**Kick-off memo: portable radio for FM, medium and long wave**

Our dealers ask for a mains-free transistor radio that moves from kitchen to garden to caravan. Their customers want a plain set with a readable dial, and one that a repair shop can mend with a soldering iron and a meter. We plan 50,000 a year.

**Goals and limits**
- Receives 87 to 104 MHz, 545 to 1,500 kHz and 158 to 333 kHz.
- At least 0.4 W of sound, and 50 hours at room volume from one set of batteries. These are standard round cells from any shop, changed without tools.
- No more than 270 mm wide, 165 mm high with everything stowed, and 90 mm deep over the controls. No more than 1.3 kg with batteries.
- The station shows on a scale at least 55 mm long. Crossing a band takes 3 to 6 turns of the tuning control.
- The FM aerial reaches at least 500 mm, points anywhere above the set and stays where it is put. Stowed, it is no longer than 145 mm. Setting its length takes 2 to 8 N.
- Carried in one hand, with jerks up to 40 N. A thumb steadying the set may press the lower edge of its front with 30 N.
- Used at 0 to 40 °C, indoors and outdoors in dry weather.

**Cost**
Aim for €28 at the factory gate, without batteries.

**Our works**
We mould, stamp and assemble small household goods. Our largest press gives 63 tonnes. We have no cabinet makers or upholsterers, and will not hire any for this product.

---

## What the brief turns into

- **Power.** 0.4 W of sound needs about 0.8 W from the cells, or 0.13 A at 6 V. At room volume I assume 30 mA.
- **Carrying.** 40 N puts 20 N on each end of a handle.
- **Tuning.** A film capacitor turns only 180°, so the knob needs a reduction of 6:1 to 12:1.
- **Repair.** Ten separate transistors and other leaded parts are to sit on the back of one board, facing a removable cover.

## The cells set the cabinet

| Choice | Taken | Alternative, and why it loses |
|---|---|---|
| Cell | four C cells: about 3 Ah / 30 mA = 100 h | AA: about 1 Ah gives 33 h. D: some 180 g more, nearly all the spare mass |
| Place | in line along the bottom | Behind the board: its back lies 39 mm deep, and 12 mm for its parts, 2 + 26 mm of channel and cell, the cover with its screws and the knobs bring the depth to 95 mm. Two by two behind the speaker: blocks its vents and needs links between rows |
| Cabinet | moulded ABS | covered wood: labour that we lack |
| Tuning drive | cord | gears: need a rack as well, to move the pointer |

Four cells take 200 mm, and the spring behind them 8.4 mm. The case is 240 x 133 mm. Across its front lie recesses of 128.5 mm for the grille, 50 mm for the dial and 39.5 mm for the control plate. The 90 mm speaker stands mostly beside the board, so vents in the cover can relieve its cone.

The battery hatch is only 75 mm wide. Cells go in one at a time and slide along, which leaves most of the cover's lower edge whole. Two ribs guard the plus contact, so that only a cell's nub reaches it.

## One cord for knob, capacitor and pointer

The scale's length sets the drum: with the cord's middle at a radius of 21 mm, half a turn moves it π x 21 = 66 mm. The cord runs on the tuning shaft at 2.3 mm, so the reduction is 21 / 2.3 = 9.1:1, and a band takes 4.6 turns.

The cord goes three times round the shaft. Its turns walk 4.57 x 0.6 = 2.7 mm and are 1.8 mm wide together, so the 6.5 mm waist holds them. A spring inside the drum keeps the cord tight, at an estimated 4.5 N in each run. The capacitor's stops end the travel; beyond them the cord slips.

The pointer is pinched on the cord's upright run and slides in a slot of the painted backing. It shows through two 75 mm slots behind the clear dial.

## An aerial that stays put

A quarter wave at 95 MHz is 0.79 m, so reach beyond 500 mm is useful. Three sliding sections, stretched to the 145 mm limit, would reach less than 470 mm. Four would do. I take five: they stow in 131 mm over the fork and reach 573 mm from the pivot, for one more tube and spring.

A thin contact spring on each foot presses the bore round it, holding the length and carrying the signal. Raised beads meet the rolled mouth of the next tube and stop the draw.

Fully open and level, the aerial weighs on its pivot with about 0.06 N m. Two disc springs press the tongue with 270 N; two faces x 0.15 x 270 N x 2.4 mm gives 0.19 N m, three times as much.

The pivot stands 8.5 mm above the case, so the 10 mm tip lies flat with 3.5 mm below it. A ferrite rod inside serves the other two bands.

## Front, back and handle

The frame carries the whole receiver and slides into the case from the front. It lands on twelve ribs 36 mm apart and takes six screws from behind. The cover has three tongues and three screws in slots, which take up unequal shrinkage.

A leather strap lies flat between two wire loops and swings up with them. Their anchors are riveted to the case.

The grille has 4,032 holes of 1.1 mm. Punched at once they need 4,032 x π x 1.1 x 0.4 mm x 140 N/mm² = 780 kN, above our press's 618 kN. A cluster punch therefore steps across the sheet, and every row is the same, with every second one turned end for end.

## Pieces and how they are made

| Pieces | Material | Process | What it asks |
|---|---|---|---|
| Case, frame, cover, hatch, knobs | ABS | injection moulding | about 2 to 3 mm walls, draft, cored bosses; slides for the case |
| Dial | acrylic | injection moulding | scale moulded in as grooves |
| Drum, pulleys | acetal | moulding, split slides | open grooves |
| Grille, control plate | aluminium 5052 | punching, anodising | webs thicker than the sheet |
| Knob caps | aluminium 1050 | drawing | round corners, index pierced last |
| Chassis, backing, clamps, anchors | steel DC01 | stamping | one thickness each, bend radii |
| Pointer, battery contacts | brass C260 | stamping | one thickness each |
| Tuning shaft, bushes, fork, knuckle | brass C360 | turning, milling | stock bar, thread reliefs |
| Aerial tubes, rod | brass C260 | drawn stock, swaging | stock diameters |
| Contact springs | phosphor bronze; stainless for the smallest | stamping, curling | tail curled wider than it sits |
| Tilt washer | phosphor bronze | blanking | plain outline |
| Aerial tip; pulley pins | brass C260; steel C10C | cold heading | no undercut |
| Strap loops; coil springs | mild steel; spring steel | bending; coiling | inner radii of one wire or more |
| Strap, cloth, gasket | leather, fabric, foam | steel-rule cutting | plain outlines |
| Board | FR4 | etching, wave soldering | leaded parts on one side, holes plated through, those for capacitor and switch masked from the solder wave |

**Bought:** speaker (8 ohm), four-gang capacitor closing clockwise, band switch, volume control with switch, ferrite rod and coils, cord, disc springs, knob rings and fasteners.

## Putting it together

1. Plug capacitor and switch into the board, unsoldered. Fit pulleys, tuning shaft and volume control to the chassis.
2. Screw on board and ferrite rod. Tighten capacitor and switch, and only then solder their pins, so that the joints carry no strain.
3. Fit drum, cord, spring, backing and pointer.
4. Glue the panels into the frame. Add speaker and chassis.
5. Put the contact springs on the aerial's sections, raise the beads, nest and swage the tubes, and join them to the fork.
6. Rivet the anchors to the case, sew the strap and mount the aerial.
7. Slide in the frame and screw it. Fit contacts and leads, align the circuits, then add knobs, cover, cells and hatch.

## Against the brief

| Target | Verdict |
|---|---|
| Three bands | To be tested. Long wave is not shown to reach 158 kHz: its 2.2 mH coil with the capacitor's 280 pF tunes to 203 kHz, and 158 takes 461 pF in all, or 3.6 mH. Coil and added capacitance must be worked out anew for both 158 and 333 kHz before release |
| 0.4 W | To be tested; estimated 0.5 W on fresh cells |
| 50 hours | To be tested; 100 h at the assumed 30 mA |
| Standard cells, no tools | Met: C cells, latched hatch |
| 270 x 165 x 90 mm | Met: 240 x 147 x 78 mm, over aerial tip, knob caps and screw heads |
| 1.3 kg | Met: about 1.1 kg |
| Scale 55 mm; 3 to 6 turns | Length and turns met: 66 mm; 4.6 turns. The dial has lines and ticks, but nobody can read off a station until its figures are added, which must be done before release |
| Aerial 500 mm open, 145 mm stowed | Met: 573 and 131 mm |
| Aerial points anywhere, stays put | Range met: 180° of tilt and free swing, raised a little where it passes over the strap. Holding to be tested; 0.19 against 0.06 N m |
| 2 to 8 N to set length | To be tested; estimated 2.6 to 3.3 N, and near 2 N if the tubes' gap runs wide; the springs' tails must then be curled wider |
| 40 N jerk | To be tested. Lifted at one point, the strap rises at about 50° and pulls each loop with 20 / sin 50° = 26 N; 26 x (21/4 - 16/8) = 85 N mm, or 108 MPa in the 2 mm wire. Seams and case top need the test |
| 30 N thumb | Met: midway between ribs, 30 x 36 / 4 = 270 N mm, or 32 MPa if the frame's 1.2 x 6.5 mm skirt carried it alone, where ABS yields at about 40 MPa; the floor and rim share it |
| 0 to 40 °C, dry weather | To be tested; nothing is sealed, so rain gets in |
| Repair with iron and meter | Not met yet: three screws open the back onto the side meant for leaded parts, but their joints lie on the board's far side, 20 mm from the chassis, and the board comes off only once the dial drive is stripped or 30 pins are unsoldered. Before release its holes must be plated through, so that an iron can free and solder the parts from the back; the board will cost more, and a trial repair is still to be made |
| €28 | Not costed; parts, tools and labour must be priced before release. Served by the moulded case, one cord for three jobs, the short hatch and the stepped grille punch |
| 50,000 a year in our works | Not shown. Frame and cover each present about 256 cm² to the mould; at 30 N/mm² for ABS that takes some 770 kN of clamping, against 618 kN if the 63 tonnes bind our moulding machines too. Then both need a larger machine or an outside moulder. The works must say which, and who sews the strap; cycle times are still to be worked out |

Two trade-offs show. The grille's mesh is fairly coarse. Pockets for mould gates widen the joints under frame and dial from 0.2 to 0.7 mm over 10 mm.

The model still lacks four things needed before release: the dial's figures, the plating through the board's holes, the transistors and other leaded parts with holes of their own, and a long-wave coil and added capacitance that cover the band.

design.py (build123d, millimetres) builds the pieces and their assembly, and ends with product, the parts list, where each made piece names the folder of its shop programs. Its other words: bodies: what moves as one, the first standing still; joins: how the copies of a body hold; joints: a tree, each at 0 in the pose drawn; holds_by: the pair that keeps a setting, or hand, or load; stops: copies that meet at the end of a range; couples: gears, screws, belts and cables; springs: their two ends; cables: drawn only; order: each copy with the way it comes from, and how far; show: about six seconds of the product at work; slings: cloth or cord fast to two bodies; yearly: how many are made in a year; spec: the ratings, loads, sizes and flows of such a product. Part 1 of 2:

FILE: design.py
"""Portable ten-transistor radio for FM, LW and MW."""
from math import acos, asin, cos, degrees, pi, radians, sin, tan

from build123d import *
from build123d.topology import SkipClean

# Places on the front are (u, v), to the right of and above its middle; a depth runs back from the frame's bead.

# Case and back cover
WIDTH, HEIGHT, CORNER, CASE_FRONT = 240, 133, 5, 1
DEPTH, WALL, SKIN, DRAFT = 64, 2.8, 2, 0.5
MIDDLE, COVER, LIP = HEIGHT / 2, DEPTH - SKIN, 1.6
PARTING = (CASE_FRONT + COVER) / 2
LUG, LUG_SIZE = 12, 12
FRAME_SCREWS = [(u, -59) for u in (-112, -31, 112)] + [(-112, 45), (-31, 59), (112, 45)]
LEDGES, LEDGE_PITCH, LEDGE_W, LEDGE_H = 6, 36, 1.5, 3  # ribs in top and bottom on which the frame lands
STITCHES, STITCH_PITCH, STITCH_DEPTH, STITCH = 45, 5, 59, (3.5, 1, 0.3)  # length, width, height
COVER_SCREWS = [(side * 113.5, 0) for side in (-1, 1)] + [(-50, 60.5)]
COVER_SLOT = (4.4, 3.6)  # under the M3 heads; their length takes up the unequal shrinkage of cover and case
HOOKS, HOOK_W, HOOK_T, HOOK_IN = [(45 * k, -MIDDLE) for k in range(-2, 3)], 12, 1.6, 2.2  # tongues of cover and hatch
HOOK_L, HOOK_DEPTH = 2.9, COVER - HOOK_IN - HOOK_T / 2
HOOK_SLOT = (HOOK_W + 0.6, 2 * WALL + 0.4, HOOK_T + 0.4)
VENT_V, VENT_L, VENT_PITCH, RIB = 24, 22, 28, 1.2
HATCH_U, HATCH_W, HATCH_TOP = -67.5, 75, -20
LATCH_W, LATCH_L, LATCH_T, LATCH_GAP, LATCH_LEAN, LATCH_BITE = 20, 13, 1.4, 5.2, 6, 0.8
LATCH_EDGE = HATCH_TOP + LATCH_GAP + LATCH_T
PILOT, CLEAR, BOSS = 2.3, 3.3, 6.5  # for 2.9 tapping screws
EDGE, ROOT = 0.3, 0.5  # chamfer on turned pieces, and fillet inside moulded ones
GATE_ROOM, VESTIGE = 10, 0.5  # length and depth of a pocket that faces a neighbour's gate

# Battery channel for four IEC R14 (C) cells in line
CELL_D, CELL_L, CELLS = 26.2, 50, 4
BAY_FLOOR, BAY_RIM, BAY_END, BAY_W, KEEPER_H = 33.3, 60, 105, 26.8, 2.6
CELL_V, CELL_DEPTH = WALL - MIDDLE + 0.15 + CELL_D / 2, BAY_FLOOR + CELL_D / 2
CLIP_T, CLIP_W, CLIP_SEAT, CLIP_HOLE = 0.4, 12, 58, (2, 2.5)
CLIP_GAP, END_WALL = 2.3, BAY_END + 0.15
BARB_AT, BARB_W, BARB_L, BARB_RISE = -3.5, 3, 2.5, 8
CLIP_PATH = [(-CLIP_T / 2, -19), (-CLIP_T / 2, 0.6), (CLIP_GAP + CLIP_T / 2, 0.6), (CLIP_GAP + CLIP_T / 2, -10), (CLIP_GAP + 6, -10)]
DIMPLE_D, DIMPLE_H, GUARD = 5.8, 0.8, 0.8  # the guard lets only a cell's nub, 1.5 high, reach the plus contact
PLUS_U, MINUS_U = BAY_END - CLIP_T - DIMPLE_H, CLIP_T - BAY_END
CELL_SPRING, CELL_SPRING_D, CELL_WIRE = PLUS_U - MINUS_U - CELLS * CELL_L, 9, 0.7

# Front frame and its panels
FRAME_W, FRAME_H, BEAD = 234, 127, 4
OPEN_W, OPEN_H, PLAY = 220, 113, 0.2
LAND, FLOOR, RIM_BACK = 1.5, 2.5, 3  # depths
FRAME_BACK, SKIRT = FLOOR + SKIN, 11
DIAL_U, DIAL_W, DIVIDER, DIAL_T = 44.5, 50, 1, 1.5
GRILLE_W = OPEN_W / 2 + DIAL_U - DIAL_W / 2 - DIVIDER
GRILLE_U = (GRILLE_W - OPEN_W) / 2
PLATE_W = OPEN_W / 2 - DIAL_U - DIAL_W / 2 - DIVIDER
KNOB_U, KNOB_PITCH, PLATE_T, SHAFT_HOLE = (OPEN_W - PLATE_W) / 2, 35, 0.5, 8
TUNING, BAND, VOLUME = KNOBS = [(KNOB_U, k * KNOB_PITCH) for k in (1, 0, -1)]
OFF_TICK = (0, 13.5 - KNOB_PITCH, 0.6, 2)  # u, v, width, height
GRILLE = (GRILLE_W - 2 * PLAY, OPEN_H - 2 * PLAY)
GRILLE_T, CLOTH_T, CLOTH = 0.4, 0.5, (GRILLE_W - 1, OPEN_H - 1, 1)
MESH_D, MESH_PITCH, MESH_COLUMNS, MESH_ROWS = 1.1, 2, 63, 64
MESH_RIM = 1
MESH_ROW = (GRILLE[1] - 2 * MESH_RIM) / MESH_ROWS
TAB_U, TAB_W, TAB_L, TAB_SLOT = 32, 6, 6, 1.2  # four tabs pass through the frame, and are glued behind it
TAB_V = GRILLE[1] / 2 + 1.5 * GRILLE_T
TAB_PATH = [(TAB_V - 2 * GRILLE_T, GRILLE_T / 2), (TAB_V, GRILLE_T / 2), (TAB_V, -TAB_L)]

# Dial: two slots in the frame behind it, and the scale's lines and ticks as (u from the dial's middle, v, width, height)
SLOT_V, SLOT_L, SLOT_W, SLOT_GAP = 6, 75, 3, 11
LINE, SCALE_V, SCALE_H, SCALE_IN, SCALE_OUT = 0.7, 3.5, 84, 8.7, 21
TICKS = [(-12, v, 2, LINE) for v in (33, -2, -11, -16.5, -22.5)]
TICKS += [(-11.7, 23, LINE, 11.5), (-13.7, 17, LINE, 8), (-15.7, 9, LINE, 10)]
TICKS += [(side * SCALE_IN, SCALE_V, LINE, SCALE_H + LINE) for side in (-1, 1)]
TICKS += [(side * (SCALE_IN + SCALE_OUT) / 2, SCALE_V + end * SCALE_H / 2, SCALE_OUT - SCALE_IN, LINE) for side in (-1, 1) for end in (-1, 1)]

# Knobs, for 6 mm shafts flatted to 4.5
KNOB_D, KNOB_H, KNOB_BACK, SPIGOT_D = 23, 9, 1, 18.6
HUB_END, HUB_R, SLIT, KNOB_RING = 0.5, 4.2, 1.2, (9.3, 8.3, 4)
SEAT_L, SEAT_GRIP, SEAT_EASE = 4, 0.005, 0.05
SHAFT_D, SHAFT_FLAT, FLAT_L, SHAFT_END = 6, 4.5, 10, KNOB_BACK - KNOB_H
CAP_T, CAP_R = 0.4, 9.55
CAP_PATH = [(CAP_R, 0), (CAP_R, 3.1), (7.5, 3.7), (1, 2.5), (0, 2.5)]
INDEX_AT, INDEX_L, INDEX_W = 8.2, 4, 0.8

# Speaker
SPEAKER_D, SPEAKER_SEAT, SPEAKER_RIM, SPEAKER_H = 90, 6.5, 5, 29
GASKET_D, GASKET_BORE, GASKET_T = 89, 81, 3  # squeezed by a third
CLAMP_R, CLAMP_ANGLES, CLAMP_T, CLAMP_L, CLAMP_W, CLAMP_HOLE = 48.5, (90, 210, 330), 1.2, 13, 9, 0.5

# Chassis
CHASSIS, CHASSIS_T, CHASSIS_LEFT, CHASSIS_RIGHT, CHASSIS_H = 16, 1, 8, 104, 112
CHASSIS_BACK = CHASSIS + CHASSIS_T
CHASSIS_SCREWS, DRIVER_HOLE = [(u, v) for v in (-51.5, 24) for u in (13, 99)], 6  # the upper two are driven through the board
BOARD, BOARD_T, LEG_VS, LEG_W, FOOT_L, FOOT_HOLE = 37, 1.6, (41, -20), 11, 11, 6.5
BOARD_BACK, BURST = BOARD + BOARD_T, 0.7  # collars give the tapping screws one and a half threads
BOARD_SCREWS = [(u, v) for u in (CHASSIS_LEFT + FOOT_HOLE, CHASSIS_RIGHT - FOOT_HOLE) for v in LEG_VS]
PEG_AT = 8  # the pegs that keep switch and volume control from turning
UNIT_L, UNIT_PIN, PIN_HOLE, FLOAT = 18, 5, 1.3, 0.3  # switch and capacitor stand clear of the board, and float in the chassis until they are tightened

# Dial drive
CORD, CORD_D, CORD_U = 10.5, 0.6, 33.5
DRUM_AT, DRUM_R, DRUM_W, DRUM_HUB = (61, 0), 21, 5, (-4, -0.5)  # radii to the middle of the cord
PULLEY_R, PULLEY_W, FLANGE, JOURNAL = 4.5, 4, 0.9, 4
WAIST_R = (JOURNAL + CORD_D) / 2
PULLEYS = [(CORD_U + PULLEY_R, v) for v in (52, -40)]
PIN_L, PIN_TAIL = CHASSIS - CORD + PULLEY_W / 2 + 0.2, 2.5
SPRING_V, SPRING_PEG, SPRING_L, SPRING_D, SPRING_WIRE, SPRING_Z = 7, 13, 20, 4, 0.6, 1.1
SPRING_START = SPRING_PEG - 1.1 - SPRING_L
GANG_SCREWS, GANG_THREAD = [(0, -7), (0, 7)], 3.6
TRAVEL, OVERRUN = pi * DRUM_R, 1.5  # the capacitor stops the pointer this far from the ends of its guide
POINTER_V, POINTER_W, POINTER_REACH = 9, 2, 19.5
POINTER_T, POINTER_TAB, POINTER_SPAN, POINTER_FRONT = 0.4, 3, 12, FRAME_BACK + 0.4
POINTER_PATH = [(end * POINTER_SPAN / 2, z) for end, z in ((-1, -7), (-1, -POINTER_T / 2), (1, -POINTER_T / 2), (1, -7))]
BACKING, BACKING_T, BACKING_H = POINTER_FRONT + POINTER_T + 0.3, 0.8, 88
BACKING_PATH = [(55, -BACKING - BACKING_T / 2), (27, -BACKING - BACKING_T / 2), (27, BACKING_T / 2 - CHASSIS), (17.5, BACKING_T / 2 - CHASSIS)]
BACKING_SCREWS = [(21.5, SLOT_V + v) for v in (-22, 22)]
GUIDE = (CORD_U, SLOT_V, POINTER_TAB + 2 * PLAY, TRAVEL + POINTER_SPAN + POINTER_T + 2 * OVERRUN)

# Board, ferrite rod and the pads that take wires
BOARD_LEFT, BOARD_RIGHT, BOARD_LOW, BOARD_HIGH = -20, 105, -31, 59
ROD_AT, ROD_D, ROD_L, ROD_CLIP_T, COIL_D = (41, 52), 9.5, 127, 1.5, 12
ROD_DEPTH = BOARD_BACK + ROD_CLIP_T + ROD_D / 2
COILS, COIL_L = {"MW": 78, "LW": -8}, 20  # at opposite ends of the rod
GANG_PINS = [(u, v) for v in (8.5, -8.5) for u in (-7.5, 0, 7.5)]
BAND_STEP, SWITCH_DECKS, SWITCH_COMMON = 30, (11, 7.5), 4  # each deck has three poles, and its own circle of pins
SWITCH_PINS = [(r * cos(radians(60 * pole + a)), r * sin(radians(60 * pole + a))) for pole in range(6)
               for r, a in ((SWITCH_COMMON, 0), *[(SWITCH_DECKS[pole % 2], k * BAND_STEP) for k in (1, 0, -1)])]  # common, then FM, LW and MW clockwise from the front
PADS = {"plus": (88, -28), "minus": (-17, -28), "volume 1": (72, -28), "volume 2": (76, -28), "volume 3": (80, -28),
        "speaker 1": (-17, -4), "speaker 2": (-17, 0), "antenna": (36, 42),
        **{f"{band} {k + 1}": (u + 4 * (k - 1), 42) for band, u in (("MW", 78), ("LW", 62)) for k in range(3)}}

# Strap; heights are above the case
STRAP_T, STRAP_TOP, STRAP_DROP, STRAP_RISE, STRAP_BEND, EYE_R = 2, 10.5, 12, 22, 20, 3
STRAP_W, STRAP_DEPTH, LOOP_W = 16, 32, 21
ANCHOR_U, LOOP_L, WIRE, LOOP_R = 64, 17, 2, 3
ANCHOR_T, ANCHOR_W, ANCHOR_L, CURL_R, CURL = 0.8, 14, 9.5, 1.1, 270
RIVET_U, RIVET_YS, RIVET_HOLE = 5.5, (-3.2, 3.2), 2.2
LOOP_Z, EYE_Z = ANCHOR_T + CURL_R, EYE_R + STRAP_T / 2
LOOP_ANGLE = degrees(asin((EYE_Z + EYE_R - (STRAP_T + WIRE) / 2 - LOOP_Z) / LOOP_L))
EYE_U = ANCHOR_U + LOOP_L * cos(radians(LOOP_ANGLE))

# Antenna; lengths along it count from the pivot
ANTENNA_U, TILT, COLLAR_D, COLLAR_H, FORK_D, PIVOT = -108.5, 30.5, 9.5, 3, 8, 5.5
ANTENNA_DEPTH, BUSH_D, BUSH_L, FINE, RELIEF = 50, 7, 7, 0.75, (0.5, 1.2)
TONGUE_D, TONGUE_T, FORK_SLOT, PIVOT_HOLE, SINK_D = 7, 2, 2.55, 2.1, 5.1
TILT_T, DISC, DISC_FITTED = 0.4, (5, 2.2, 0.4), 0.52  # DIN 6796 M2: 0.6 high when free, 270 N as fitted
SHOULDER, TUBE_START = 4.4, 6.5
PIVOT_L, PLUG_END, CRIMP_R, CRIMP_L = 6, 12, 2.9, 1.2
DIAMETERS, WALLS = (8, 6, 5, 4, 3, 2), (0.6, 0.2, 0.2, 0.2, 0.2, 1)
MOUTHS, NECKS = (110.5, 113, 115, 117, 119, 124), (7, 2, 2, 2, 2)  # closed
DRAWN = (0, 0, 12, 67, 64, 0)  # how far each section is pulled out
FEET = [TUBE_START, *(PLUG_END + sum(WALLS[1:k]) for k in range(1, 6))]
SLIDE_GAP, SLOPE, BEADS = 0.03, 1.5, (1.2, 9.2)
SLEEVE_T, SLEEVE_GRIP, SLEEVE_ARC, SLEEVE_TAIL = (None, 0.2, 0.15, 0.15, 0.15, 0.1), 0.02, 190, 140
BEAD_W, TIP_D, TIP_H, TIP_THREAD, ROD_THREAD = 0.6, 10, 5, 2.5, 3.5


def level(depth):
    """A sketch plane at that depth."""
    return Plane.XY.offset(-depth)


def turned(*profile):
    """A solid of revolution about z from (radius, z) corners; a third number rounds its corner."""
    with BuildPart() as part:
        with BuildSketch(Plane.XZ) as section:
            Polygon(*[corner[:2] for corner in profile], align=None)
            for r, z, radius in (corner for corner in profile if corner[2:]):
                fillet(section.vertices().sort_by_distance((r, z, 0))[0], radius)
        revolve(axis=Axis.Z)
    return part.part


def bent(path, thickness, radius):
    """The section of a strip that follows the path, with that radius inside its bends."""
    with BuildSketch() as section:
        with BuildLine():
            FilletPolyline(*path, radius=radius + thickness / 2)
        trace(line_width=thickness)
    return section.sketch


def ring(outside, bore, length):
    """A washer, or the room of a coil spring."""
    return turned((bore / 2, 0), (outside / 2, 0), (outside / 2, length), (bore / 2, length))


def top_wall(depth):
    """The drafted case wall's thickness at that depth."""
    return WALL + (COVER - PARTING - abs(depth - PARTING)) * tan(radians(DRAFT))


# ---------------------------------------------------------------- cabinet

TOP_HOLES = [(ANTENNA_U, ANTENNA_DEPTH, BUSH_D + 0.2)] + [(side * (ANCHOR_U + RIVET_U), STRAP_DEPTH + y, RIVET_HOLE) for side in (-1, 1) for y in RIVET_YS]


def make_case():
    bay_top = WALL - MIDDLE + BAY_W
    with BuildPart() as case:
        with BuildSketch(level(CASE_FRONT)):
            RectangleRounded(WIDTH, HEIGHT, CORNER)
        extrude(amount=CASE_FRONT - DEPTH)
        fillet(case.edges().group_by(Axis.Z)[-1], 2)
        fillet(case.edges().group_by(Axis.Z)[0], 1)
        for mouth in (CASE_FRONT, COVER):
            with BuildSketch(level(mouth)):
                RectangleRounded(WIDTH - 2 * WALL, HEIGHT - 2 * WALL, CORNER - 2)
            extrude(amount=mouth - PARTING, taper=DRAFT, mode=Mode.SUBTRACT)
        with BuildSketch(level(DEPTH)):  # rebate for the back cover
            RectangleRounded(WIDTH - 2 * LIP, HEIGHT - 2 * LIP, CORNER - LIP)
        extrude(amount=SKIN, mode=Mode.SUBTRACT)
        for v, start, end in ((WALL - MIDDLE, CASE_FRONT, RIM_BACK + VESTIGE), (MIDDLE - LIP, COVER, DEPTH)):  # room for the gates of frame and cover
            with BuildSketch(level(start)):
                with Locations((0, v)):
                    SlotOverall(GATE_ROOM, 2 * VESTIGE)
            extrude(amount=start - end, mode=Mode.SUBTRACT)
        with BuildSketch(level(PARTING)):  # battery channel
            with Locations((0, -MIDDLE + 2)):
                Rectangle(WIDTH - 4, bay_top + MIDDLE + 0.3, align=(Align.CENTER, Align.MIN))
        extrude(amount=PARTING - BAY_FLOOR)
        with BuildSketch(level(BAY_RIM)):
            with Locations((0, -MIDDLE + 1.5)):
                Rectangle(2 * (END_WALL + SKIN), bay_top + MIDDLE + 0.5, align=(Align.CENTER, Align.MIN))
                Rectangle(2 * END_WALL, bay_top + MIDDLE - 1.5, align=(Align.CENTER, Align.MIN), mode=Mode.SUBTRACT)
        extrude(amount=BAY_RIM - BAY_FLOOR, taper=-DRAFT)
        with BuildSketch(level(BAY_RIM)):  # seats of the battery contacts
            with Locations((-BAY_END, CELL_V), (BAY_END, CELL_V)):
                Rectangle(6, CLIP_W + 2 * PLAY)
        extrude(amount=CLIP_SEAT - BAY_RIM, dir=(0, 0, -1), mode=Mode.SUBTRACT)
        with BuildSketch(level(BAY_RIM)):  # guard against reversed cells
            with Locations((PLUS_U - GUARD, CELL_V)), GridLocations(0, CLIP_W + 4 * PLAY + RIB, 1, 2):
                Rectangle(3, RIB, align=(Align.MIN, Align.CENTER))
        extrude(amount=BAY_FLOOR - BAY_RIM, dir=(0, 0, -1), taper=-DRAFT)
        with BuildSketch(level(BAY_FLOOR)):  # minus and plus, beside the first cell
            with Locations((HATCH_U, CELL_V + 9)):
                with GridLocations(40, 0, 2, 1):
                    Rectangle(5, 1)
                with Locations((20, 0)):
                    Rectangle(1, 5)
        extrude(amount=-0.4)
        with BuildSketch(level(BAY_RIM)):  # a finger gets under the first cell here
            with Locations((HATCH_U, bay_top + SKIN / 2)):
                Rectangle(24, 3 * SKIN)
        extrude(amount=BAY_RIM - BAY_FLOOR, taper=2, mode=Mode.SUBTRACT)
        with Locations(level(HOOK_DEPTH)), Locations(*HOOKS):
            Box(*HOOK_SLOT, mode=Mode.SUBTRACT)
        with BuildSketch(level(RIM_BACK)):
            with GridLocations(LEDGE_PITCH, HEIGHT - 2 * WALL - LEDGE_H + 1, LEDGES, 2):
                Rectangle(LEDGE_W, LEDGE_H + 1)
        extrude(amount=RIM_BACK - PARTING, taper=-DRAFT)
        with BuildSketch(Plane((0, MIDDLE, -STITCH_DEPTH), x_dir=(1, 0, 0), z_dir=(0, 1, 0))):  # a moulded row of stitches
            with GridLocations(STITCH_PITCH, 0, STITCHES, 1):
                SlotOverall(*STITCH[:2])
        extrude(amount=STITCH[2])
        with BuildSketch(level(PARTING)):  # pockets for the frame's screws
            with Locations(*FRAME_SCREWS):
                RectangleRounded(LUG_SIZE, LUG_SIZE, 1)
        extrude(amount=PARTING - LUG, taper=DRAFT)
        with BuildSketch(level(BAY_FLOOR)):
            with Locations(*FRAME_SCREWS):
                RectangleRounded(LUG_SIZE - 2 * SKIN, LUG_SIZE - 2 * SKIN, 1)
        extrude(amount=BAY_FLOOR - LUG - 2.5, taper=DRAFT, mode=Mode.SUBTRACT)
        with Locations(level(LUG)), Locations(*FRAME_SCREWS):
            Hole(CLEAR / 2, 3)
        with BuildSketch(level(PARTING)):  # cored bosses for the cover's M3 inserts
            with Locations(*COVER_SCREWS):
                RectangleRounded(9, 8.5, 1)
        extrude(amount=PARTING - COVER, taper=DRAFT)
        with BuildSketch(level(PARTING)):
            with Locations(*COVER_SCREWS):
                RectangleRounded(5.5, 5, 1)
        extrude(amount=PARTING - COVER + 7, taper=DRAFT, mode=Mode.SUBTRACT)
        with Locations(level(COVER)), Locations(*COVER_SCREWS):
            Hole(2, 5.5)
        for u, depth, d in TOP_HOLES:
            with Locations(Plane((u, MIDDLE, -depth), z_dir=(0, 1, 0))):
                Hole(d / 2, 4)
    return case.part


def back_panel():
    """Cover and hatch as one; z points into the case."""
    with BuildPart() as panel:
        with BuildSketch():
            RectangleRounded(WIDTH - 2 * (LIP + PLAY), HEIGHT - 2 * (LIP + PLAY), CORNER - LIP - PLAY)
        extrude(amount=-SKIN)
        with BuildSketch():  # two ribs lie just clear of the cells, and keep the contacts on their seats
            with Locations((0, CELL_V)), GridLocations(0, 8, 1, 2):
                Rectangle(2 * (BAY_END + 3), RIB)
        extrude(amount=KEEPER_H, taper=1)
        with BuildSketch():
            with Locations(*[(u, v + 0.3) for u, v in HOOKS]):
                Rectangle(HOOK_W, HOOK_L + SKIN, align=(Align.CENTER, Align.MIN))
        extrude(amount=HOOK_IN + HOOK_T, taper=1)
        add(hook_windows(), mode=Mode.SUBTRACT)
    return panel.part


def hook_windows():
    """The room behind the tongues, which steps them into the full wall of the case."""
    with BuildPart() as windows:
        with BuildSketch(Plane.XY.offset(HOOK_IN)):
            with Locations(*[(u, v + 0.3) for u, v in HOOKS]):
                Rectangle(HOOK_W, 2 * HOOK_L)
        extrude(amount=-HOOK_IN - SKIN - 1, taper=-1)
    return windows.part


def hatch_outline(play):
    with BuildSketch() as outline:
        with Locations((HATCH_U, HATCH_TOP + play)):
            RectangleRounded(HATCH_W + 2 * play, MIDDLE, 2, align=(Align.CENTER, Align.MAX))
    return outline.sketch

def make_back_cover():
    with BuildPart() as cover:
        add(back_panel())
        with BuildSketch():
            add(hatch_outline(PLAY))
            with Locations((HATCH_U, LATCH_EDGE + PLAY)):
                RectangleRounded(LATCH_W + 1, LATCH_W, 0.5, align=(Align.CENTER, Align.MAX))
            with Locations((HATCH_U + HATCH_W / 2 + PLAY, CELL_V)):  # room for the hatch's gate
                SlotOverall(GATE_ROOM, 2 * VESTIGE, rotation=90)
            with Locations(*COVER_SCREWS):
                SlotOverall(*COVER_SLOT)
            with Locations((GRILLE_U, VENT_V)), GridLocations(7, VENT_PITCH, 13, 2):
                SlotOverall(VENT_L, 2.5, rotation=90)
        extrude(amount=LATCH_L, both=True, mode=Mode.SUBTRACT)
        with BuildSketch():  # the hatch lands on these
            with Locations((HATCH_U, HATCH_TOP)), GridLocations(HATCH_W - LATCH_W - 6, 0, 2, 1):
                Rectangle(HOOK_W, 5)
        extrude(amount=HOOK_T, taper=2)
        with BuildSketch():  # ribs
            with Locations((0, VENT_V)), GridLocations(0, VENT_PITCH, 1, 3):
                Rectangle(190, RIB)
        extrude(amount=4, taper=1)
        fillet(cover.edges(Select.LAST).group_by(Axis.Z)[0], ROOT)
    return cover.part


def latch_gap():
    """The room between the latch's two legs."""
    high = LATCH_L - LATCH_T
    with BuildPart() as gap:
        with BuildSketch(Plane.YZ.offset(HATCH_U)) as section:
            with Locations((HATCH_TOP + LATCH_GAP / 2, 0)):
                Trapezoid(LATCH_GAP, high, 90 - LATCH_LEAN, align=(Align.CENTER, Align.MIN))
            fillet(section.vertices().group_by(Axis.Y)[-1], 1)
        extrude(amount=LATCH_W / 2 + 2, both=True)
    return gap.part


def make_battery_hatch():
    """Two tongues, and a U-shaped latch that a finger presses with 5 N."""
    with BuildPart() as hatch:
        add(back_panel())
        extrude(hatch_outline(0), amount=LATCH_L, both=True, mode=Mode.INTERSECT)
        with BuildSketch():
            with Locations((HATCH_U, LATCH_EDGE)):
                Rectangle(LATCH_W, LATCH_GAP + 2 * LATCH_T, align=(Align.CENTER, Align.MAX))
        extrude(amount=LATCH_L, taper=LATCH_LEAN)
        fillet(hatch.edges().group_by(Axis.Z)[-1].filter_by(Axis.X), 1 + LATCH_T)
        add(latch_gap(), mode=Mode.SUBTRACT)
        with BuildSketch():  # tab for the finger
            with Locations((HATCH_U, LATCH_EDGE)):
                Rectangle(LATCH_W, LATCH_T, align=(Align.CENTER, Align.MAX))
        extrude(amount=-2 * SKIN, taper=1)
        with BuildSketch(Plane.YZ.offset(HATCH_U)):  # hook, with a lead-in of 20 degrees
            with Locations((LATCH_EDGE + PLAY + LATCH_BITE, PLAY)):
                Polygon((0, 0), (0, 0.5), (-1.8, 5.4), (-1.8, 0), align=None)
        extrude(amount=HOOK_W / 2, both=True)
    return hatch.part


def make_front_frame():
    with BuildPart() as frame:
        with BuildSketch(level(RIM_BACK)):
            RectangleRounded(FRAME_W, FRAME_H, CORNER - 2 - PLAY)
        extrude(amount=RIM_BACK)
        with BuildSketch():
            RectangleRounded(FRAME_W - 2 * BEAD, FRAME_H - 2 * BEAD, 0.5)
        extrude(amount=-LAND, mode=Mode.SUBTRACT)
        fillet(frame.edges().group_by(Axis.Z)[-1], 1.4)
        with BuildSketch(level(RIM_BACK)):  # a skirt ties the screw bosses, and a rib stands on each side of the speaker
            RectangleRounded(FRAME_W - 2 * BEAD, FRAME_H - 2 * BEAD, 2)
        extrude(amount=RIM_BACK - SKIRT, taper=DRAFT)
        with BuildSketch(level(FRAME_BACK)) as bays:
            Rectangle(FRAME_W - 2 * (BEAD + RIB), FRAME_H - 2 * (BEAD + RIB))
            with Locations((GRILLE_U, 0)), GridLocations(SPEAKER_D + 6, 0, 2, 1):
                Rectangle(RIB, FRAME_H, mode=Mode.SUBTRACT)
            fillet(bays.vertices(), 1)
        extrude(amount=FRAME_BACK - SKIRT, taper=-DRAFT, mode=Mode.SUBTRACT)
        with Locations(level(FLOOR)), Locations((GRILLE_U, 0)), GridLocations(2 * TAB_U, 2 * TAB_V + GRILLE_T + 0.1 - TAB_SLOT, 2, 2):  # slots for the grille's tabs
            Box(TAB_W + 3 * PLAY, TAB_SLOT, 2 * SKIN, mode=Mode.SUBTRACT)
        with BuildSketch(level(LAND)):  # recesses of grille, dial and control plate
            for u, width in ((GRILLE_U, GRILLE_W), (DIAL_U, DIAL_W), (KNOB_U, PLATE_W)):
                with Locations((u, 0)):
                    Rectangle(width, OPEN_H)
            with Locations((DIAL_U, -OPEN_H / 2)):  # room for the dial's gate
                SlotOverall(GATE_ROOM, 2 * VESTIGE)
        extrude(amount=LAND - FLOOR, mode=Mode.SUBTRACT)
        with BuildSketch(level(FLOOR)):
            with Locations((GRILLE_U, 0)):  # sound slots
                with GridLocations(8, 0, 10, 1):
                    Rectangle(5.5, SPEAKER_D)
                Circle(SPEAKER_D / 2 - 5, mode=Mode.INTERSECT)
                Rectangle(SPEAKER_D, 3, mode=Mode.SUBTRACT)
            with Locations((DIAL_U, SLOT_V)), GridLocations(SLOT_GAP, 0, 2, 1):
                RectangleRounded(SLOT_W, SLOT_L, 0.5)
            with Locations(*KNOBS):
                Circle(SHAFT_HOLE / 2)
        extrude(amount=-SKIN, mode=Mode.SUBTRACT)
        clamps = [(GRILLE_U + CLAMP_R * cos(radians(a)), CLAMP_R * sin(radians(a))) for a in CLAMP_ANGLES]
        for places, end, bottom in ((FRAME_SCREWS, LUG, FRAME_BACK - 0.5), (CHASSIS_SCREWS, CHASSIS, FRAME_BACK), (clamps, SPEAKER_SEAT + SPEAKER_RIM, FLOOR)):  # screw bosses
            with BuildSketch(level(RIM_BACK)):
                with Locations(*places):
                    Circle(BOSS / 2)
            extrude(amount=RIM_BACK - end, taper=1)
            with BuildSketch(level(end)):
                with Locations(*places):
                    Circle(PILOT / 2 + 0.03)
            extrude(amount=end - bottom, taper=DRAFT, mode=Mode.SUBTRACT)
    return frame.part


def make_grille():
    """One row of holes, repeated end for end so that the rows are staggered, between two rims with tabs."""
    with BuildPart() as row:
        with BuildSketch():
            Rectangle(GRILLE[0], MESH_ROW)
            with Locations((-MESH_PITCH / 4, 0)), GridLocations(MESH_PITCH, 0, MESH_COLUMNS, 1):
                Circle(MESH_D / 2, mode=Mode.SUBTRACT)
        extrude(amount=GRILLE_T)
    with BuildPart() as rim:
        with Locations((0, GRILLE[1] / 2)):
            Box(GRILLE[0], MESH_RIM, GRILLE_T, align=(Align.CENTER, Align.MAX, Align.MIN))
        with BuildSketch(Plane.YZ.offset(-TAB_U), Plane.YZ.offset(TAB_U)):
            add(bent(TAB_PATH, GRILLE_T, GRILLE_T))
        extrude(amount=TAB_W / 2, both=True)
    rows = [place * Rot(0, 0, 180 * k) * row.part for k, place in enumerate(GridLocations(0, MESH_ROW, 1, MESH_ROWS))]
    with SkipClean():
        return rim.part.fuse(*rows, Rot(0, 0, 180) * rim.part, glue=True)


def make_grille_cloth():
    with BuildPart() as cloth:
        with BuildSketch():
            RectangleRounded(*CLOTH)
        extrude(amount=CLOTH_T)
    return cloth.part


def make_dial():
    """A closed clear pane over the black frame."""
    with BuildPart() as dial:
        with BuildSketch():
            RectangleRounded(DIAL_W - 2 * PLAY, OPEN_H - 2 * PLAY, 0.5)
        extrude(amount=DIAL_T)
        chamfer(dial.edges().group_by(Axis.Z)[-1], 0.4)
        with BuildSketch(Plane.XY.offset(DIAL_T)):  # engraved scale
            for u, v, width, height in TICKS:
                with Locations((u, v)):
                    Rectangle(width, height)
        extrude(amount=-0.45, taper=30, mode=Mode.SUBTRACT)
    return dial.part


def make_control_plate():
    with BuildPart() as plate:
        with BuildSketch():
            RectangleRounded(PLATE_W - 2 * PLAY, OPEN_H - 2 * PLAY, 0.5)
            with GridLocations(0, KNOB_PITCH, 1, len(KNOBS)):
                Circle(SHAFT_HOLE / 2, mode=Mode.SUBTRACT)
        extrude(amount=PLATE_T)
        with Locations((*OFF_TICK[:2], PLATE_T)):  # the tick at which the set is off
            Box(*OFF_TICK[2:], 0.4, mode=Mode.SUBTRACT)
    return plate.part


def make_knob():
    rim, spigot = KNOB_D / 2, SPIGOT_D / 2
    with BuildPart() as knob:
        add(turned((0, HUB_END), (HUB_R, HUB_END), (HUB_R + 0.12, KNOB_H, ROOT), (spigot - SKIN, KNOB_H, ROOT), (spigot - SKIN, KNOB_H - SKIN), (rim - SKIN - 0.15, KNOB_H - SKIN, ROOT), (rim - SKIN, 0),
                   (rim, 0), (rim - 0.15, KNOB_H, 1), (spigot, KNOB_H), (spigot, KNOB_H + SKIN), (0, KNOB_H + SKIN)))
        with Locations((0, 0, HUB_END)):
            Cone(SHAFT_D / 2 + 0.3, SHAFT_D / 2 + SEAT_EASE, 1, align=(Align.CENTER, Align.CENTER, Align.MIN), mode=Mode.SUBTRACT)
        with BuildSketch(Plane.XY.offset(HUB_END)):  # the hub is slit to its root
            Rectangle(2 * HUB_R + 2, SLIT)
        extrude(amount=KNOB_H - HUB_END, taper=DRAFT, mode=Mode.SUBTRACT)
        for start, ease in ((0, -SEAT_GRIP), (HUB_END + 1 + SEAT_L, SEAT_EASE)):  # its jaws grip only under the ring, and pull off at 20 to 35 N
            with BuildSketch(Plane.XY.offset(start)):
                Circle(SHAFT_D / 2 + ease)
                with Locations((0, SHAFT_D / 2 - SHAFT_FLAT - ease)):
                    Rectangle(SHAFT_D, SHAFT_D, align=(Align.CENTER, Align.MAX), mode=Mode.SUBTRACT)
            extrude(amount=KNOB_H - start, mode=Mode.SUBTRACT)
    return knob.part


def make_knob_cap():
    with BuildPart() as cap:
        with BuildSketch(Plane.XZ):
            add(bent(CAP_PATH, CAP_T, 2 * CAP_T))
        revolve(axis=Axis.Z)
    return cap.part


def make_index_cap():
    with BuildPart() as cap:
        add(make_knob_cap())
        with BuildSketch():
            with Locations((0, INDEX_AT)):
                SlotOverall(INDEX_L, INDEX_W)
        extrude(amount=KNOB_H, mode=Mode.SUBTRACT)
    return cap.part


def make_speaker_gasket():
    return ring(GASKET_D, GASKET_BORE, GASKET_T)


def make_speaker_clamp():
    with BuildPart() as clamp:
        with BuildSketch():
            RectangleRounded(CLAMP_L, CLAMP_W, CLAMP_W / 6)
            with Locations((CLAMP_HOLE, 0)):
                Circle(CLEAR / 2, mode=Mode.SUBTRACT)
        extrude(amount=CLAMP_T)
    return clamp.part


def make_battery_contact():
    with BuildPart() as contact:
        with BuildSketch(Plane.XZ):
            add(bent(CLIP_PATH, CLIP_T, CLIP_T))
        extrude(amount=CLIP_W / 2, both=True)
        with Locations((CLIP_PATH[-1][0] - CLIP_HOLE[1], 0, CLIP_PATH[-1][1])):  # the tag stands out from the wall
            Hole(CLIP_HOLE[0] / 2, CLIP_T)
        for x, mode in ((-CLIP_T, Mode.ADD), (0, Mode.SUBTRACT)):  # a dimple centres the spring, or meets the cell's nub
            with Locations(Plane((x, 0, CELL_DEPTH - CLIP_SEAT), z_dir=(-1, 0, 0))):
                Cone(DIMPLE_D / 2 + DIMPLE_H, DIMPLE_D / 2, DIMPLE_H, align=(Align.CENTER, Align.CENTER, Align.MIN), mode=mode)
        roots = [Pos(x, 0, BARB_AT - BARB_L / 2) * Rot(0, 0, turn) for (x, _), turn in zip(CLIP_PATH[1:3], (0, 180))]  # two lanced barbs bite into the end wall
        with Locations(*roots):
            Box(CLIP_T, BARB_W, BARB_L, align=(Align.CENTER, Align.CENTER, Align.MIN), mode=Mode.SUBTRACT)
        with Locations(*[root * Rot(0, BARB_RISE, 0) for root in roots]):
            Box(CLIP_T, BARB_W, BARB_L - 0.05, align=(Align.CENTER, Align.CENTER, Align.MIN))
    return contact.part


# ---------------------------------------------------------------- chassis and dial drive

def leg_path():
    """The chassis seen from above: foot, leg, plate, leg, foot."""
    left, right, plate, foot = CHASSIS_LEFT + CHASSIS_T / 2, CHASSIS_RIGHT - CHASSIS_T / 2, -CHASSIS - CHASSIS_T / 2, CHASSIS_T / 2 - BOARD
    return [(CHASSIS_LEFT + FOOT_L, foot), (left, foot), (left, plate), (right, plate), (right, foot), (CHASSIS_RIGHT - FOOT_L, foot)]


CHASSIS_HOLES = [(TUNING, BUSH_D + 0.2), (BAND, 9 + 2 * FLOAT), (VOLUME, 7.2), (DRUM_AT, 7), *[((u - PEG_AT, v), d) for (u, v), d in ((BAND, 2.4 + 2 * FLOAT), (VOLUME, 2.5))],
                 *[((DRUM_AT[0] + u, DRUM_AT[1] + v), 2.5 + 2 * FLOAT) for u, v in GANG_SCREWS], *[(at, PIN_TAIL + 0.1) for at in PULLEYS],
                 *[(at, CLEAR) for at in CHASSIS_SCREWS]]
CHASSIS_W, CHASSIS_U = CHASSIS_RIGHT - CHASSIS_LEFT - 4 * CHASSIS_T, (CHASSIS_LEFT + CHASSIS_RIGHT) / 2


def make_chassis():
    with BuildPart() as chassis:
        with BuildSketch(level(CHASSIS)):
            with Locations((CHASSIS_U, 0)):
                Rectangle(CHASSIS_W, CHASSIS_H)
        extrude(amount=-CHASSIS_T)
        with BuildSketch(*[Plane.XZ.offset(-v) for v in LEG_VS]):
            add(bent(leg_path(), CHASSIS_T, CHASSIS_T))
        extrude(amount=LEG_W / 2, both=True)
        for at, d in CHASSIS_HOLES:
            with Locations((*at, -CHASSIS)):
                Hole(d / 2, CHASSIS_T)
        for places, face in ((BOARD_SCREWS, BOARD - CHASSIS_T - BURST), (BACKING_SCREWS, CHASSIS)):
            with Locations(level(face)), Locations(*places):
                Cylinder((PILOT + CHASSIS_T) / 2, CHASSIS_T + BURST, align=(Align.CENTER, Align.CENTER, Align.MAX))
                Hole(PILOT / 2, CHASSIS_T + BURST)
    return chassis.part


def make_dial_backing():
    with BuildPart() as backing:
        with BuildSketch(Plane.XZ.offset(-SLOT_V)):
            add(bent(BACKING_PATH, BACKING_T, BACKING_T))
        extrude(amount=BACKING_H / 2, both=True)
        with BuildSketch():
            with Locations(GUIDE[:2]):
                Rectangle(*GUIDE[2:])
            with Locations(*BACKING_SCREWS):
                Circle(CLEAR / 2)
        extrude(amount=-CHASSIS, mode=Mode.SUBTRACT)
    return backing.part


CARRIAGE, NOTCH = (POINTER_TAB + 4, POINTER_SPAN - 3 * POINTER_T), (CORD_D - 0.2, CORD - POINTER_FRONT - 0.5)


def make_pointer():
    with BuildPart() as pointer:
        with BuildSketch():
            Rectangle(*CARRIAGE)
            Rectangle(POINTER_REACH, POINTER_W, align=(Align.MIN, Align.CENTER))
        extrude(amount=-POINTER_T)
        with BuildSketch(Plane.YZ):  # two tabs run in the backing
            add(bent(POINTER_PATH, POINTER_T, POINTER_T))
        extrude(amount=POINTER_TAB / 2, both=True)
        with Locations(level(NOTCH[1])):  # their notches pinch the cord
            Box(NOTCH[0], 2 * POINTER_SPAN, 3, align=(Align.CENTER, Align.CENTER, Align.MAX), mode=Mode.SUBTRACT)
    return pointer.part


def make_drum():
    root, half, (back, front) = DRUM_R - CORD_D / 2, DRUM_W / 2, DRUM_HUB
    with BuildPart() as drum:
        add(turned((0, back), (4.2, back), (4.25, -half, ROOT), (root + 1.5, -half), (root + 1.5, FLANGE - half), (root, 1.3 - half), (root, half - 1.3), (root + 1.5, half - FLANGE),
                   (root + 1.5, half), (root - 1.4, half), (root - 1.5, 1.5 - half, ROOT), (4.25, 1.5 - half, ROOT), (4.2, front), (0, front)))
        with BuildSketch():  # for the capacitor's 6 mm shaft with two flats, 4 across
            Circle(3.05)
            Rectangle(7, 4.1, mode=Mode.INTERSECT)
        extrude(amount=back, mode=Mode.SUBTRACT)
        with Locations((SPRING_PEG, SPRING_V, 1.5 - half)):  # peg for the spring's hook
            Cone(1.2, 1.1, 4, align=(Align.CENTER, Align.CENTER, Align.MIN))
        with Locations((1 - root, SPRING_V, -0.5)):  # gap for the cord's ends, opposite their runs: each keeps 100 degrees of wrap at the stops
            Box(8, 2.5, DRUM_W, align=(Align.CENTER, Align.CENTER, Align.MIN), mode=Mode.SUBTRACT)
    return drum.part


def make_pulley():
    root, half, bore, back = PULLEY_R - CORD_D / 2, PULLEY_W / 2, JOURNAL / 2 + 0.1, CORD - CHASSIS + 0.1
    return turned((bore, back), (3.4, back), (3.5, -half, ROOT), (root + 1.5, -half), (root + 1.5, FLANGE - half), (root, -0.4), (root, 0.4), (root + 1.5, half - FLANGE), (root + 1.5, half), (bore, half))


def pin_profile(riveted):
    tail = PIN_TAIL / 2
    end = [(0, -CHASSIS_T - 0.7), (2, -CHASSIS_T - 0.7), (2, -CHASSIS_T), (tail, -CHASSIS_T)] if riveted else [(0, -CHASSIS_T - 1.8), (tail, -CHASSIS_T - 1.8)]
    return [*end, (tail, 0), (JOURNAL / 2, 0), (JOURNAL / 2, PIN_L), (3.2, PIN_L), (3.2, PIN_L + 0.8), (2.9, PIN_L + 1.1), (0, PIN_L + 1.1)]


def make_pulley_pin(riveted=True):
    return turned(*pin_profile(riveted))


# The tuning shaft, along z from the face of its bush
BUSH_END, WAIST, STEM = -COLLAR_H - BUSH_L, (0.7, 7.2), JOURNAL - 0.06  # the cord's turns walk along the waist
COLLAR, SHAFT_GROOVE = 0.05, BUSH_END - 0.05
SHAFT_TIP, CLIP_GROOVE = CHASSIS - COLLAR_H - SHAFT_END, (3.2, 0.65)  # DIN 6799 3.2


def stem_profile(groove):
    """The end of a stem, with an E-clip's groove whose upper side lies at that z."""
    r, low = STEM / 2, groove - CLIP_GROOVE[1]
    return [(0, low - 1.5), (r - EDGE, low - 1.5), (r, low - 1.5 + EDGE), (r, low), (CLIP_GROOVE[0] / 2, low), (CLIP_GROOVE[0] / 2, groove), (r, groove)]


def make_tuning_shaft():
    r = SHAFT_D / 2
    with BuildPart() as shaft:
        add(turned(*stem_profile(SHAFT_GROOVE), (STEM / 2, COLLAR), (r, COLLAR), (r, WAIST[0]), (JOURNAL / 2, WAIST[0]), (JOURNAL / 2, WAIST[1]),
                   (r, WAIST[1]), (r, SHAFT_TIP - EDGE), (r - EDGE, SHAFT_TIP), (0, SHAFT_TIP)))
        with Locations((0, r - SHAFT_FLAT, SHAFT_TIP)):
            Box(SHAFT_D, SHAFT_D, FLAT_L, align=(Align.CENTER, Align.MAX, Align.MAX), mode=Mode.SUBTRACT)
    return shaft.part


def make_dial_cord():
    """The cord goes three times round the shaft and a full turn more round the drum, and both its ends are tied to the spring; drawn as a plain loop."""
    wheels = [(Vector(at), r) for at, r in ((PULLEYS[0], PULLEY_R), (TUNING, WAIST_R), (DRUM_AT, DRUM_R), (PULLEYS[1], PULLEY_R))]
    runs = []
    for (a, ra), (b, rb) in zip(wheels, wheels[1:] + wheels[:1]):
        out = (b - a).normalized().rotate(Axis.Z, degrees(acos((ra - rb) / (b - a).length)))
        runs.append((a + out * ra, b + out * rb))
    with BuildPart() as cord:
        with BuildLine() as path:
            for (start, end), (following, _) in zip(runs, runs[1:] + runs[:1]):
                Line(start, end)
                TangentArc(end, following, tangent=end - start)
        with BuildSketch(path.wire() ^ 0):
            Circle(CORD_D / 2)
        sweep(path=path.wire())
    return cord.part

def make_circuit_board():
    """Parts side up, as seen from the back."""
    with BuildPart() as board:
        with BuildSketch():
            with Locations((-BOARD_RIGHT, BOARD_LOW)):
                Rectangle(BOARD_RIGHT - BOARD_LEFT, BOARD_HIGH - BOARD_LOW, align=Align.MIN)
            with Locations(*[(-u, v) for u, v in BOARD_SCREWS]):
                Circle(1.6, mode=Mode.SUBTRACT)
            for (u, v), pins in ((DRUM_AT, GANG_PINS), (BAND, SWITCH_PINS)):
                with Locations(*[(-u - x, v + y) for x, y in pins]):
                    Circle(PIN_HOLE / 2, mode=Mode.SUBTRACT)
            with Locations(*[(-u, v) for u, v in CHASSIS_SCREWS[2:]]):
                Circle(DRIVER_HOLE / 2, mode=Mode.SUBTRACT)
        extrude(amount=BOARD_T)
    return board.part


# ---------------------------------------------------------------- strap

def strap_path():
    """Half the strap's middle line, from the top's middle round the eye and back: (straight, then degrees to the left, radius)."""
    drop, rise, top = radians(STRAP_DROP), radians(STRAP_RISE), STRAP_TOP - STRAP_T / 2
    down = (top - STRAP_BEND * (1 - cos(drop)) - EYE_Z - EYE_R * cos(drop)) / sin(drop)
    up = (top - STRAP_T - 0.05 - STRAP_BEND * (1 - cos(rise)) - EYE_Z + EYE_R * cos(rise)) / sin(rise)
    return [(EYE_U + (EYE_R - STRAP_BEND) * sin(drop) - down * cos(drop), -STRAP_DROP, STRAP_BEND),
            (down, STRAP_DROP - 180 - STRAP_RISE, EYE_R),
            (up, STRAP_RISE, STRAP_BEND),
            (EYE_U - (EYE_R + STRAP_BEND) * sin(rise) - up * cos(rise) - 0.4, 0, 0)]


def make_strap():
    """One strip: its ends are folded under, meet in the middle and are sewn to the top."""
    with BuildPart() as strap:
        with BuildSketch(Plane.XZ):
            with BuildLine():
                at, way = Vector(0, STRAP_TOP - STRAP_T / 2), Vector(1, 0)
                for straight, angle, radius in strap_path():
                    at = Line(at, at + way * straight) @ 1
                    if angle:
                        arc = JernArc(at, way, radius, angle)
                        at, way = arc @ 1, arc % 1
            trace(line_width=STRAP_T)
            mirror(about=Plane.YZ)
        extrude(amount=STRAP_W / 2, both=True)
    return strap.part


LOOP_PATH = [(0, 0.2), (0, LOOP_W / 2), (LOOP_L, LOOP_W / 2), (LOOP_L, -LOOP_W / 2), (0, -LOOP_W / 2), (0, -0.2)]


def make_strap_loop():
    with BuildPart() as loop:
        with BuildLine() as path:
            FilletPolyline(*LOOP_PATH, radius=LOOP_R)
        with BuildSketch(path.wire() ^ 0):
            Circle(WIRE / 2)
        sweep(path=path.wire())
    return loop.part


def make_strap_anchor(curl=CURL):
    """Its hook is closed round the loop."""
    with BuildPart() as anchor:
        with BuildSketch(Plane.XZ):
            with BuildLine():
                Line((ANCHOR_L, ANCHOR_T / 2), (0, ANCHOR_T / 2))
                hook = JernArc((0, ANCHOR_T / 2), (-1, 0), CURL_R + ANCHOR_T / 2, -curl)
                if curl < CURL:
                    PolarLine(hook @ 1, radians(CURL - curl) * hook.radius, direction=hook % 1)
            trace(line_width=ANCHOR_T)
        extrude(amount=ANCHOR_W / 2, both=True)
        with Locations(*[(RIVET_U, y, ANCHOR_T) for y in RIVET_YS]):
            Hole(RIVET_HOLE / 2)
    return anchor.part


# ---------------------------------------------------------------- antenna

def make_bush():
    """Carries the antenna's fork, and another the tuning shaft. Thread M7 x 0.75."""
    r, root, collar, bore = BUSH_D / 2, BUSH_D / 2 - RELIEF[0], COLLAR_D / 2, JOURNAL / 2
    return turned((bore, BUSH_END), (root, BUSH_END), (r, BUSH_END + RELIEF[0]), (r, -COLLAR_H - RELIEF[1]), (root, -COLLAR_H - RELIEF[1]), (root, -COLLAR_H),
                  (collar, -COLLAR_H), (collar, -EDGE), (collar - EDGE, 0), (bore + EDGE, 0), (bore, -EDGE))


FORK_GROOVE, SLOT_FLOOR = BUSH_END - 0.65, PIVOT - TONGUE_D / 2 - 0.05


def make_fork():
    r = FORK_D / 2
    with BuildPart() as fork:
        add(turned(*stem_profile(FORK_GROOVE), (STEM / 2, 0), (r, 0), (r, PIVOT), (0, PIVOT)))
        with Locations((0, 0, PIVOT)):
            Sphere(r, arc_size1=0, align=(Align.CENTER, Align.CENTER, Align.MIN))
        with Locations((0, 0, SLOT_FLOOR)):
            Box(2 * FORK_D, FORK_SLOT, 2 * FORK_D, align=(Align.CENTER, Align.CENTER, Align.MIN), mode=Mode.SUBTRACT)
        with Locations(Plane((0, -r, PIVOT), z_dir=(0, -1, 0))):
            Hole(SINK_D / 2, r)  # the screw's head and its disc springs pass through the near cheek
            Hole(1, FORK_D)  # M2 in the far cheek
    return fork.part


def make_tilt_washer():
    """Its square end stands on the slot's floor, so that the tongue turns neither springs nor screw."""
    with BuildPart() as washer:
        with BuildSketch() as outline:
            Rectangle(TONGUE_D, TONGUE_D)
            fillet(outline.vertices().group_by(Axis.Y)[0], ROOT)
            fillet(outline.vertices().group_by(Axis.Y)[-1], TONGUE_D / 2 - 0.1)
            Circle(DISC[1] / 2, mode=Mode.SUBTRACT)
        extrude(amount=TILT_T)
    return washer.part


PLUG_R, RING_R = DIAMETERS[0] / 2 - WALLS[0] - 0.02, DIAMETERS[0] / 2 + 0.2
KNUCKLE = [(TONGUE_D / 2, 0), (TONGUE_D / 2, SHOULDER), (RING_R - EDGE, SHOULDER), (RING_R, SHOULDER + EDGE), (RING_R, TUBE_START - EDGE), (RING_R - EDGE, TUBE_START),
           (CRIMP_R, TUBE_START), (CRIMP_R, TUBE_START + CRIMP_L), (PLUG_R, TUBE_START + CRIMP_L), (PLUG_R, PLUG_END - EDGE), (PLUG_R - EDGE, PLUG_END)]


def make_knuckle():
    """The first tube is rolled into the groove of its plug."""
    with BuildPart() as knuckle:
        add(turned((0, 0), *KNUCKLE, (0, PLUG_END)))
        Sphere(TONGUE_D / 2, arc_size2=0, align=(Align.CENTER, Align.CENTER, Align.MAX))
        with Locations((0, 0, SHOULDER)), GridLocations(0, TONGUE_T + FORK_D, 1, 2):
            Box(FORK_D, FORK_D, 2 * FORK_D, align=(Align.CENTER, Align.CENTER, Align.MAX), mode=Mode.SUBTRACT)
        with Locations(Plane.XZ):
            Hole(PIVOT_HOLE / 2)
    return knuckle.part


def bore(k):
    """The radius inside section k."""
    return DIAMETERS[k] / 2 - WALLS[k]


def flank(k):
    """How long the slope is of section k's beads, and of the mouth that they meet."""
    return (bore(k - 1) - SLIDE_GAP - DIAMETERS[k] / 2) * SLOPE


def stroke(k):
    return MOUTHS[k - 1] - NECKS[k - 1] - flank(k) + SLIDE_GAP * SLOPE - (FEET[k] + BEADS[1] + BEAD_W)


def make_section(k):
    """Section k of the antenna, from its foot. Two beads hold the contact spring, a lip stops the next section, and the mouth is rolled in."""
    r, wall, length = DIAMETERS[k] / 2, WALLS[k], MOUTHS[k] - FEET[k]
    outside = [(r, 0)] if k else [(CRIMP_R + wall, 0), (CRIMP_R + wall, CRIMP_L / 2), (r, CRIMP_L)]
    for at in BEADS if k else ():
        top = bore(k - 1) - SLIDE_GAP
        outside += [(r, at - flank(k)), (top, at), (top, at + BEAD_W), (r, at + BEAD_W + flank(k))]
    if not bore(k):  # the rod, with M2 for the tip
        return turned((0, 0), *outside, (r, length), (0, length))
    mouth = DIAMETERS[k + 1] / 2 + SLIDE_GAP + wall
    outside += [(r, length - NECKS[k] - flank(k + 1)), (mouth, length - NECKS[k]), (mouth, length)]
    lip = [(r - wall, wall), (r - 0.8, wall), (r - 0.8, 0)] if k else [(CRIMP_R, 0)]
    return turned(*outside, *[(x - wall, z) for x, z in outside[:0:-1]], *lip)


def sleeve_length(k):
    return BEADS[1] - BEADS[0] - BEAD_W - 2 * flank(k)


def sleeve_leg(k):
    """The straights between and beyond its two curls."""
    return SLEEVE_T[k] + 0.01


def sleeve_radii(k):
    """To the middle of the strip: of the arc on section k, and of the tail whose crown meets the bore round it."""
    t = SLEEVE_T[k]
    inner, outer = DIAMETERS[k] / 2 - SLEEVE_GRIP + t / 2, bore(k - 1) + SLEEVE_GRIP - t / 2
    return inner, (inner + outer) / 2 - sleeve_leg(k) ** 2 / (2 * (outer - inner))


def make_contact_spring(k):
    """Clasps its own section, and presses the tube round it with its tail."""
    clasp, tail = sleeve_radii(k)
    with BuildPart() as sleeve:
        with BuildSketch():
            with BuildLine():
                flat = Line((clasp, 0), (clasp, sleeve_leg(k)))
                for arc in (JernArc(flat @ 0, (0, -1), clasp, -SLEEVE_ARC), JernArc(flat @ 1, (0, 1), tail, SLEEVE_TAIL)):
                    PolarLine(arc @ 1, sleeve_leg(k), direction=arc % 1)
            trace(line_width=SLEEVE_T[k])
        extrude(amount=sleeve_length(k) / 2, both=True)
    return sleeve.part


TIP_PROFILE, TIP_TAP, TIP_DRILL = [(1.8, 0), (TIP_D / 2, 2.2), (TIP_D / 2, 3)], TIP_THREAD + 0.6, TIP_THREAD + 1.2


def make_antenna_tip():
    with BuildPart() as tip:
        with BuildSketch(Plane.XZ):
            with BuildLine():
                Polyline((0, TIP_H), (0, TIP_DRILL + 0.5), (0.8, TIP_DRILL), (0.8, TIP_TAP), (1, TIP_TAP), (1, 0), *TIP_PROFILE)  # M2
                TangentArc((0, TIP_H), TIP_PROFILE[-1], tangent=(1, 0))
            make_face()
        revolve(axis=Axis.Z)
    return tip.part


# ---------------------------------------------------------------- bought parts

def make_screw(d, length, head, high, point=0):
    """A pan head screw with a cross recess; a tapping screw has a point."""
    tip = [(0.1 * d, -length), (d / 2, 0.8 * d - length)] if point else [(0.38 * d, -length), (d / 2, 0.12 * d - length)]
    with BuildPart() as screw:
        add(turned((0, -length), *tip, (d / 2, 0), (head / 2, 0), (head / 2, 0.5 * high), (0.3 * head, high), (0, high)))
        with Locations((0, 0, high)), PolarLocations(0, 2, angular_range=180):
            Box(0.5 * head, 0.12 * head, high, mode=Mode.SUBTRACT)
    return screw.part


def make_pivot_screw():
    with BuildPart() as screw:
        add(turned((0, -PIVOT_L), (1, -PIVOT_L), (1, 0), (1.9, 0), (1.9, 1.3, EDGE), (0, 1.3)))
        with Locations((0, 0, 1.3)):
            Box(4, 0.5, 1.2, mode=Mode.SUBTRACT)
    return screw.part


def make_disc_spring():
    outside, inside, t = DISC
    return turned((inside / 2, 0), (outside / 2, DISC_FITTED - t), (outside / 2, DISC_FITTED), (inside / 2, t))


def make_nut(d, flats):
    with BuildPart() as nut:
        with BuildSketch():
            RegularPolygon(flats / 2, 6, major_radius=False, rotation=90)
            Circle(d / 2, mode=Mode.SUBTRACT)
        extrude(amount=2)
    return nut.part


def make_e_clip():
    with BuildPart() as clip:
        add(ring(7, CLIP_GROOVE[0], 0.6))
        Box(4, 2.7, 2, align=(Align.MIN, Align.CENTER, Align.CENTER), mode=Mode.SUBTRACT)
    return clip.part


def make_knob_ring():
    """Sprung open by 0.4 from its free size, it presses on the hub with 25 N."""
    with BuildPart() as clip:
        add(ring(*KNOB_RING))
        Box(KNOB_RING[0], 0.5, 2 * KNOB_RING[2], align=(Align.MIN, Align.CENTER, Align.CENTER), mode=Mode.SUBTRACT)
    return clip.part


def make_rivet(grip):
    return turned((0, -grip - 1.2), (1.2, -grip - 0.8), (1.75, -grip), (1, -grip), (1, 0), (1.75, 0), (1.2, 0.8), (0, 1.2))


def make_solder_lug():
    with BuildPart() as lug:
        with BuildSketch():
            Circle(5)
            Rectangle(14, 4, align=(Align.MIN, Align.CENTER))
            Circle(BUSH_D / 2 + 0.1, mode=Mode.SUBTRACT)
        extrude(amount=0.4)
    return lug.part
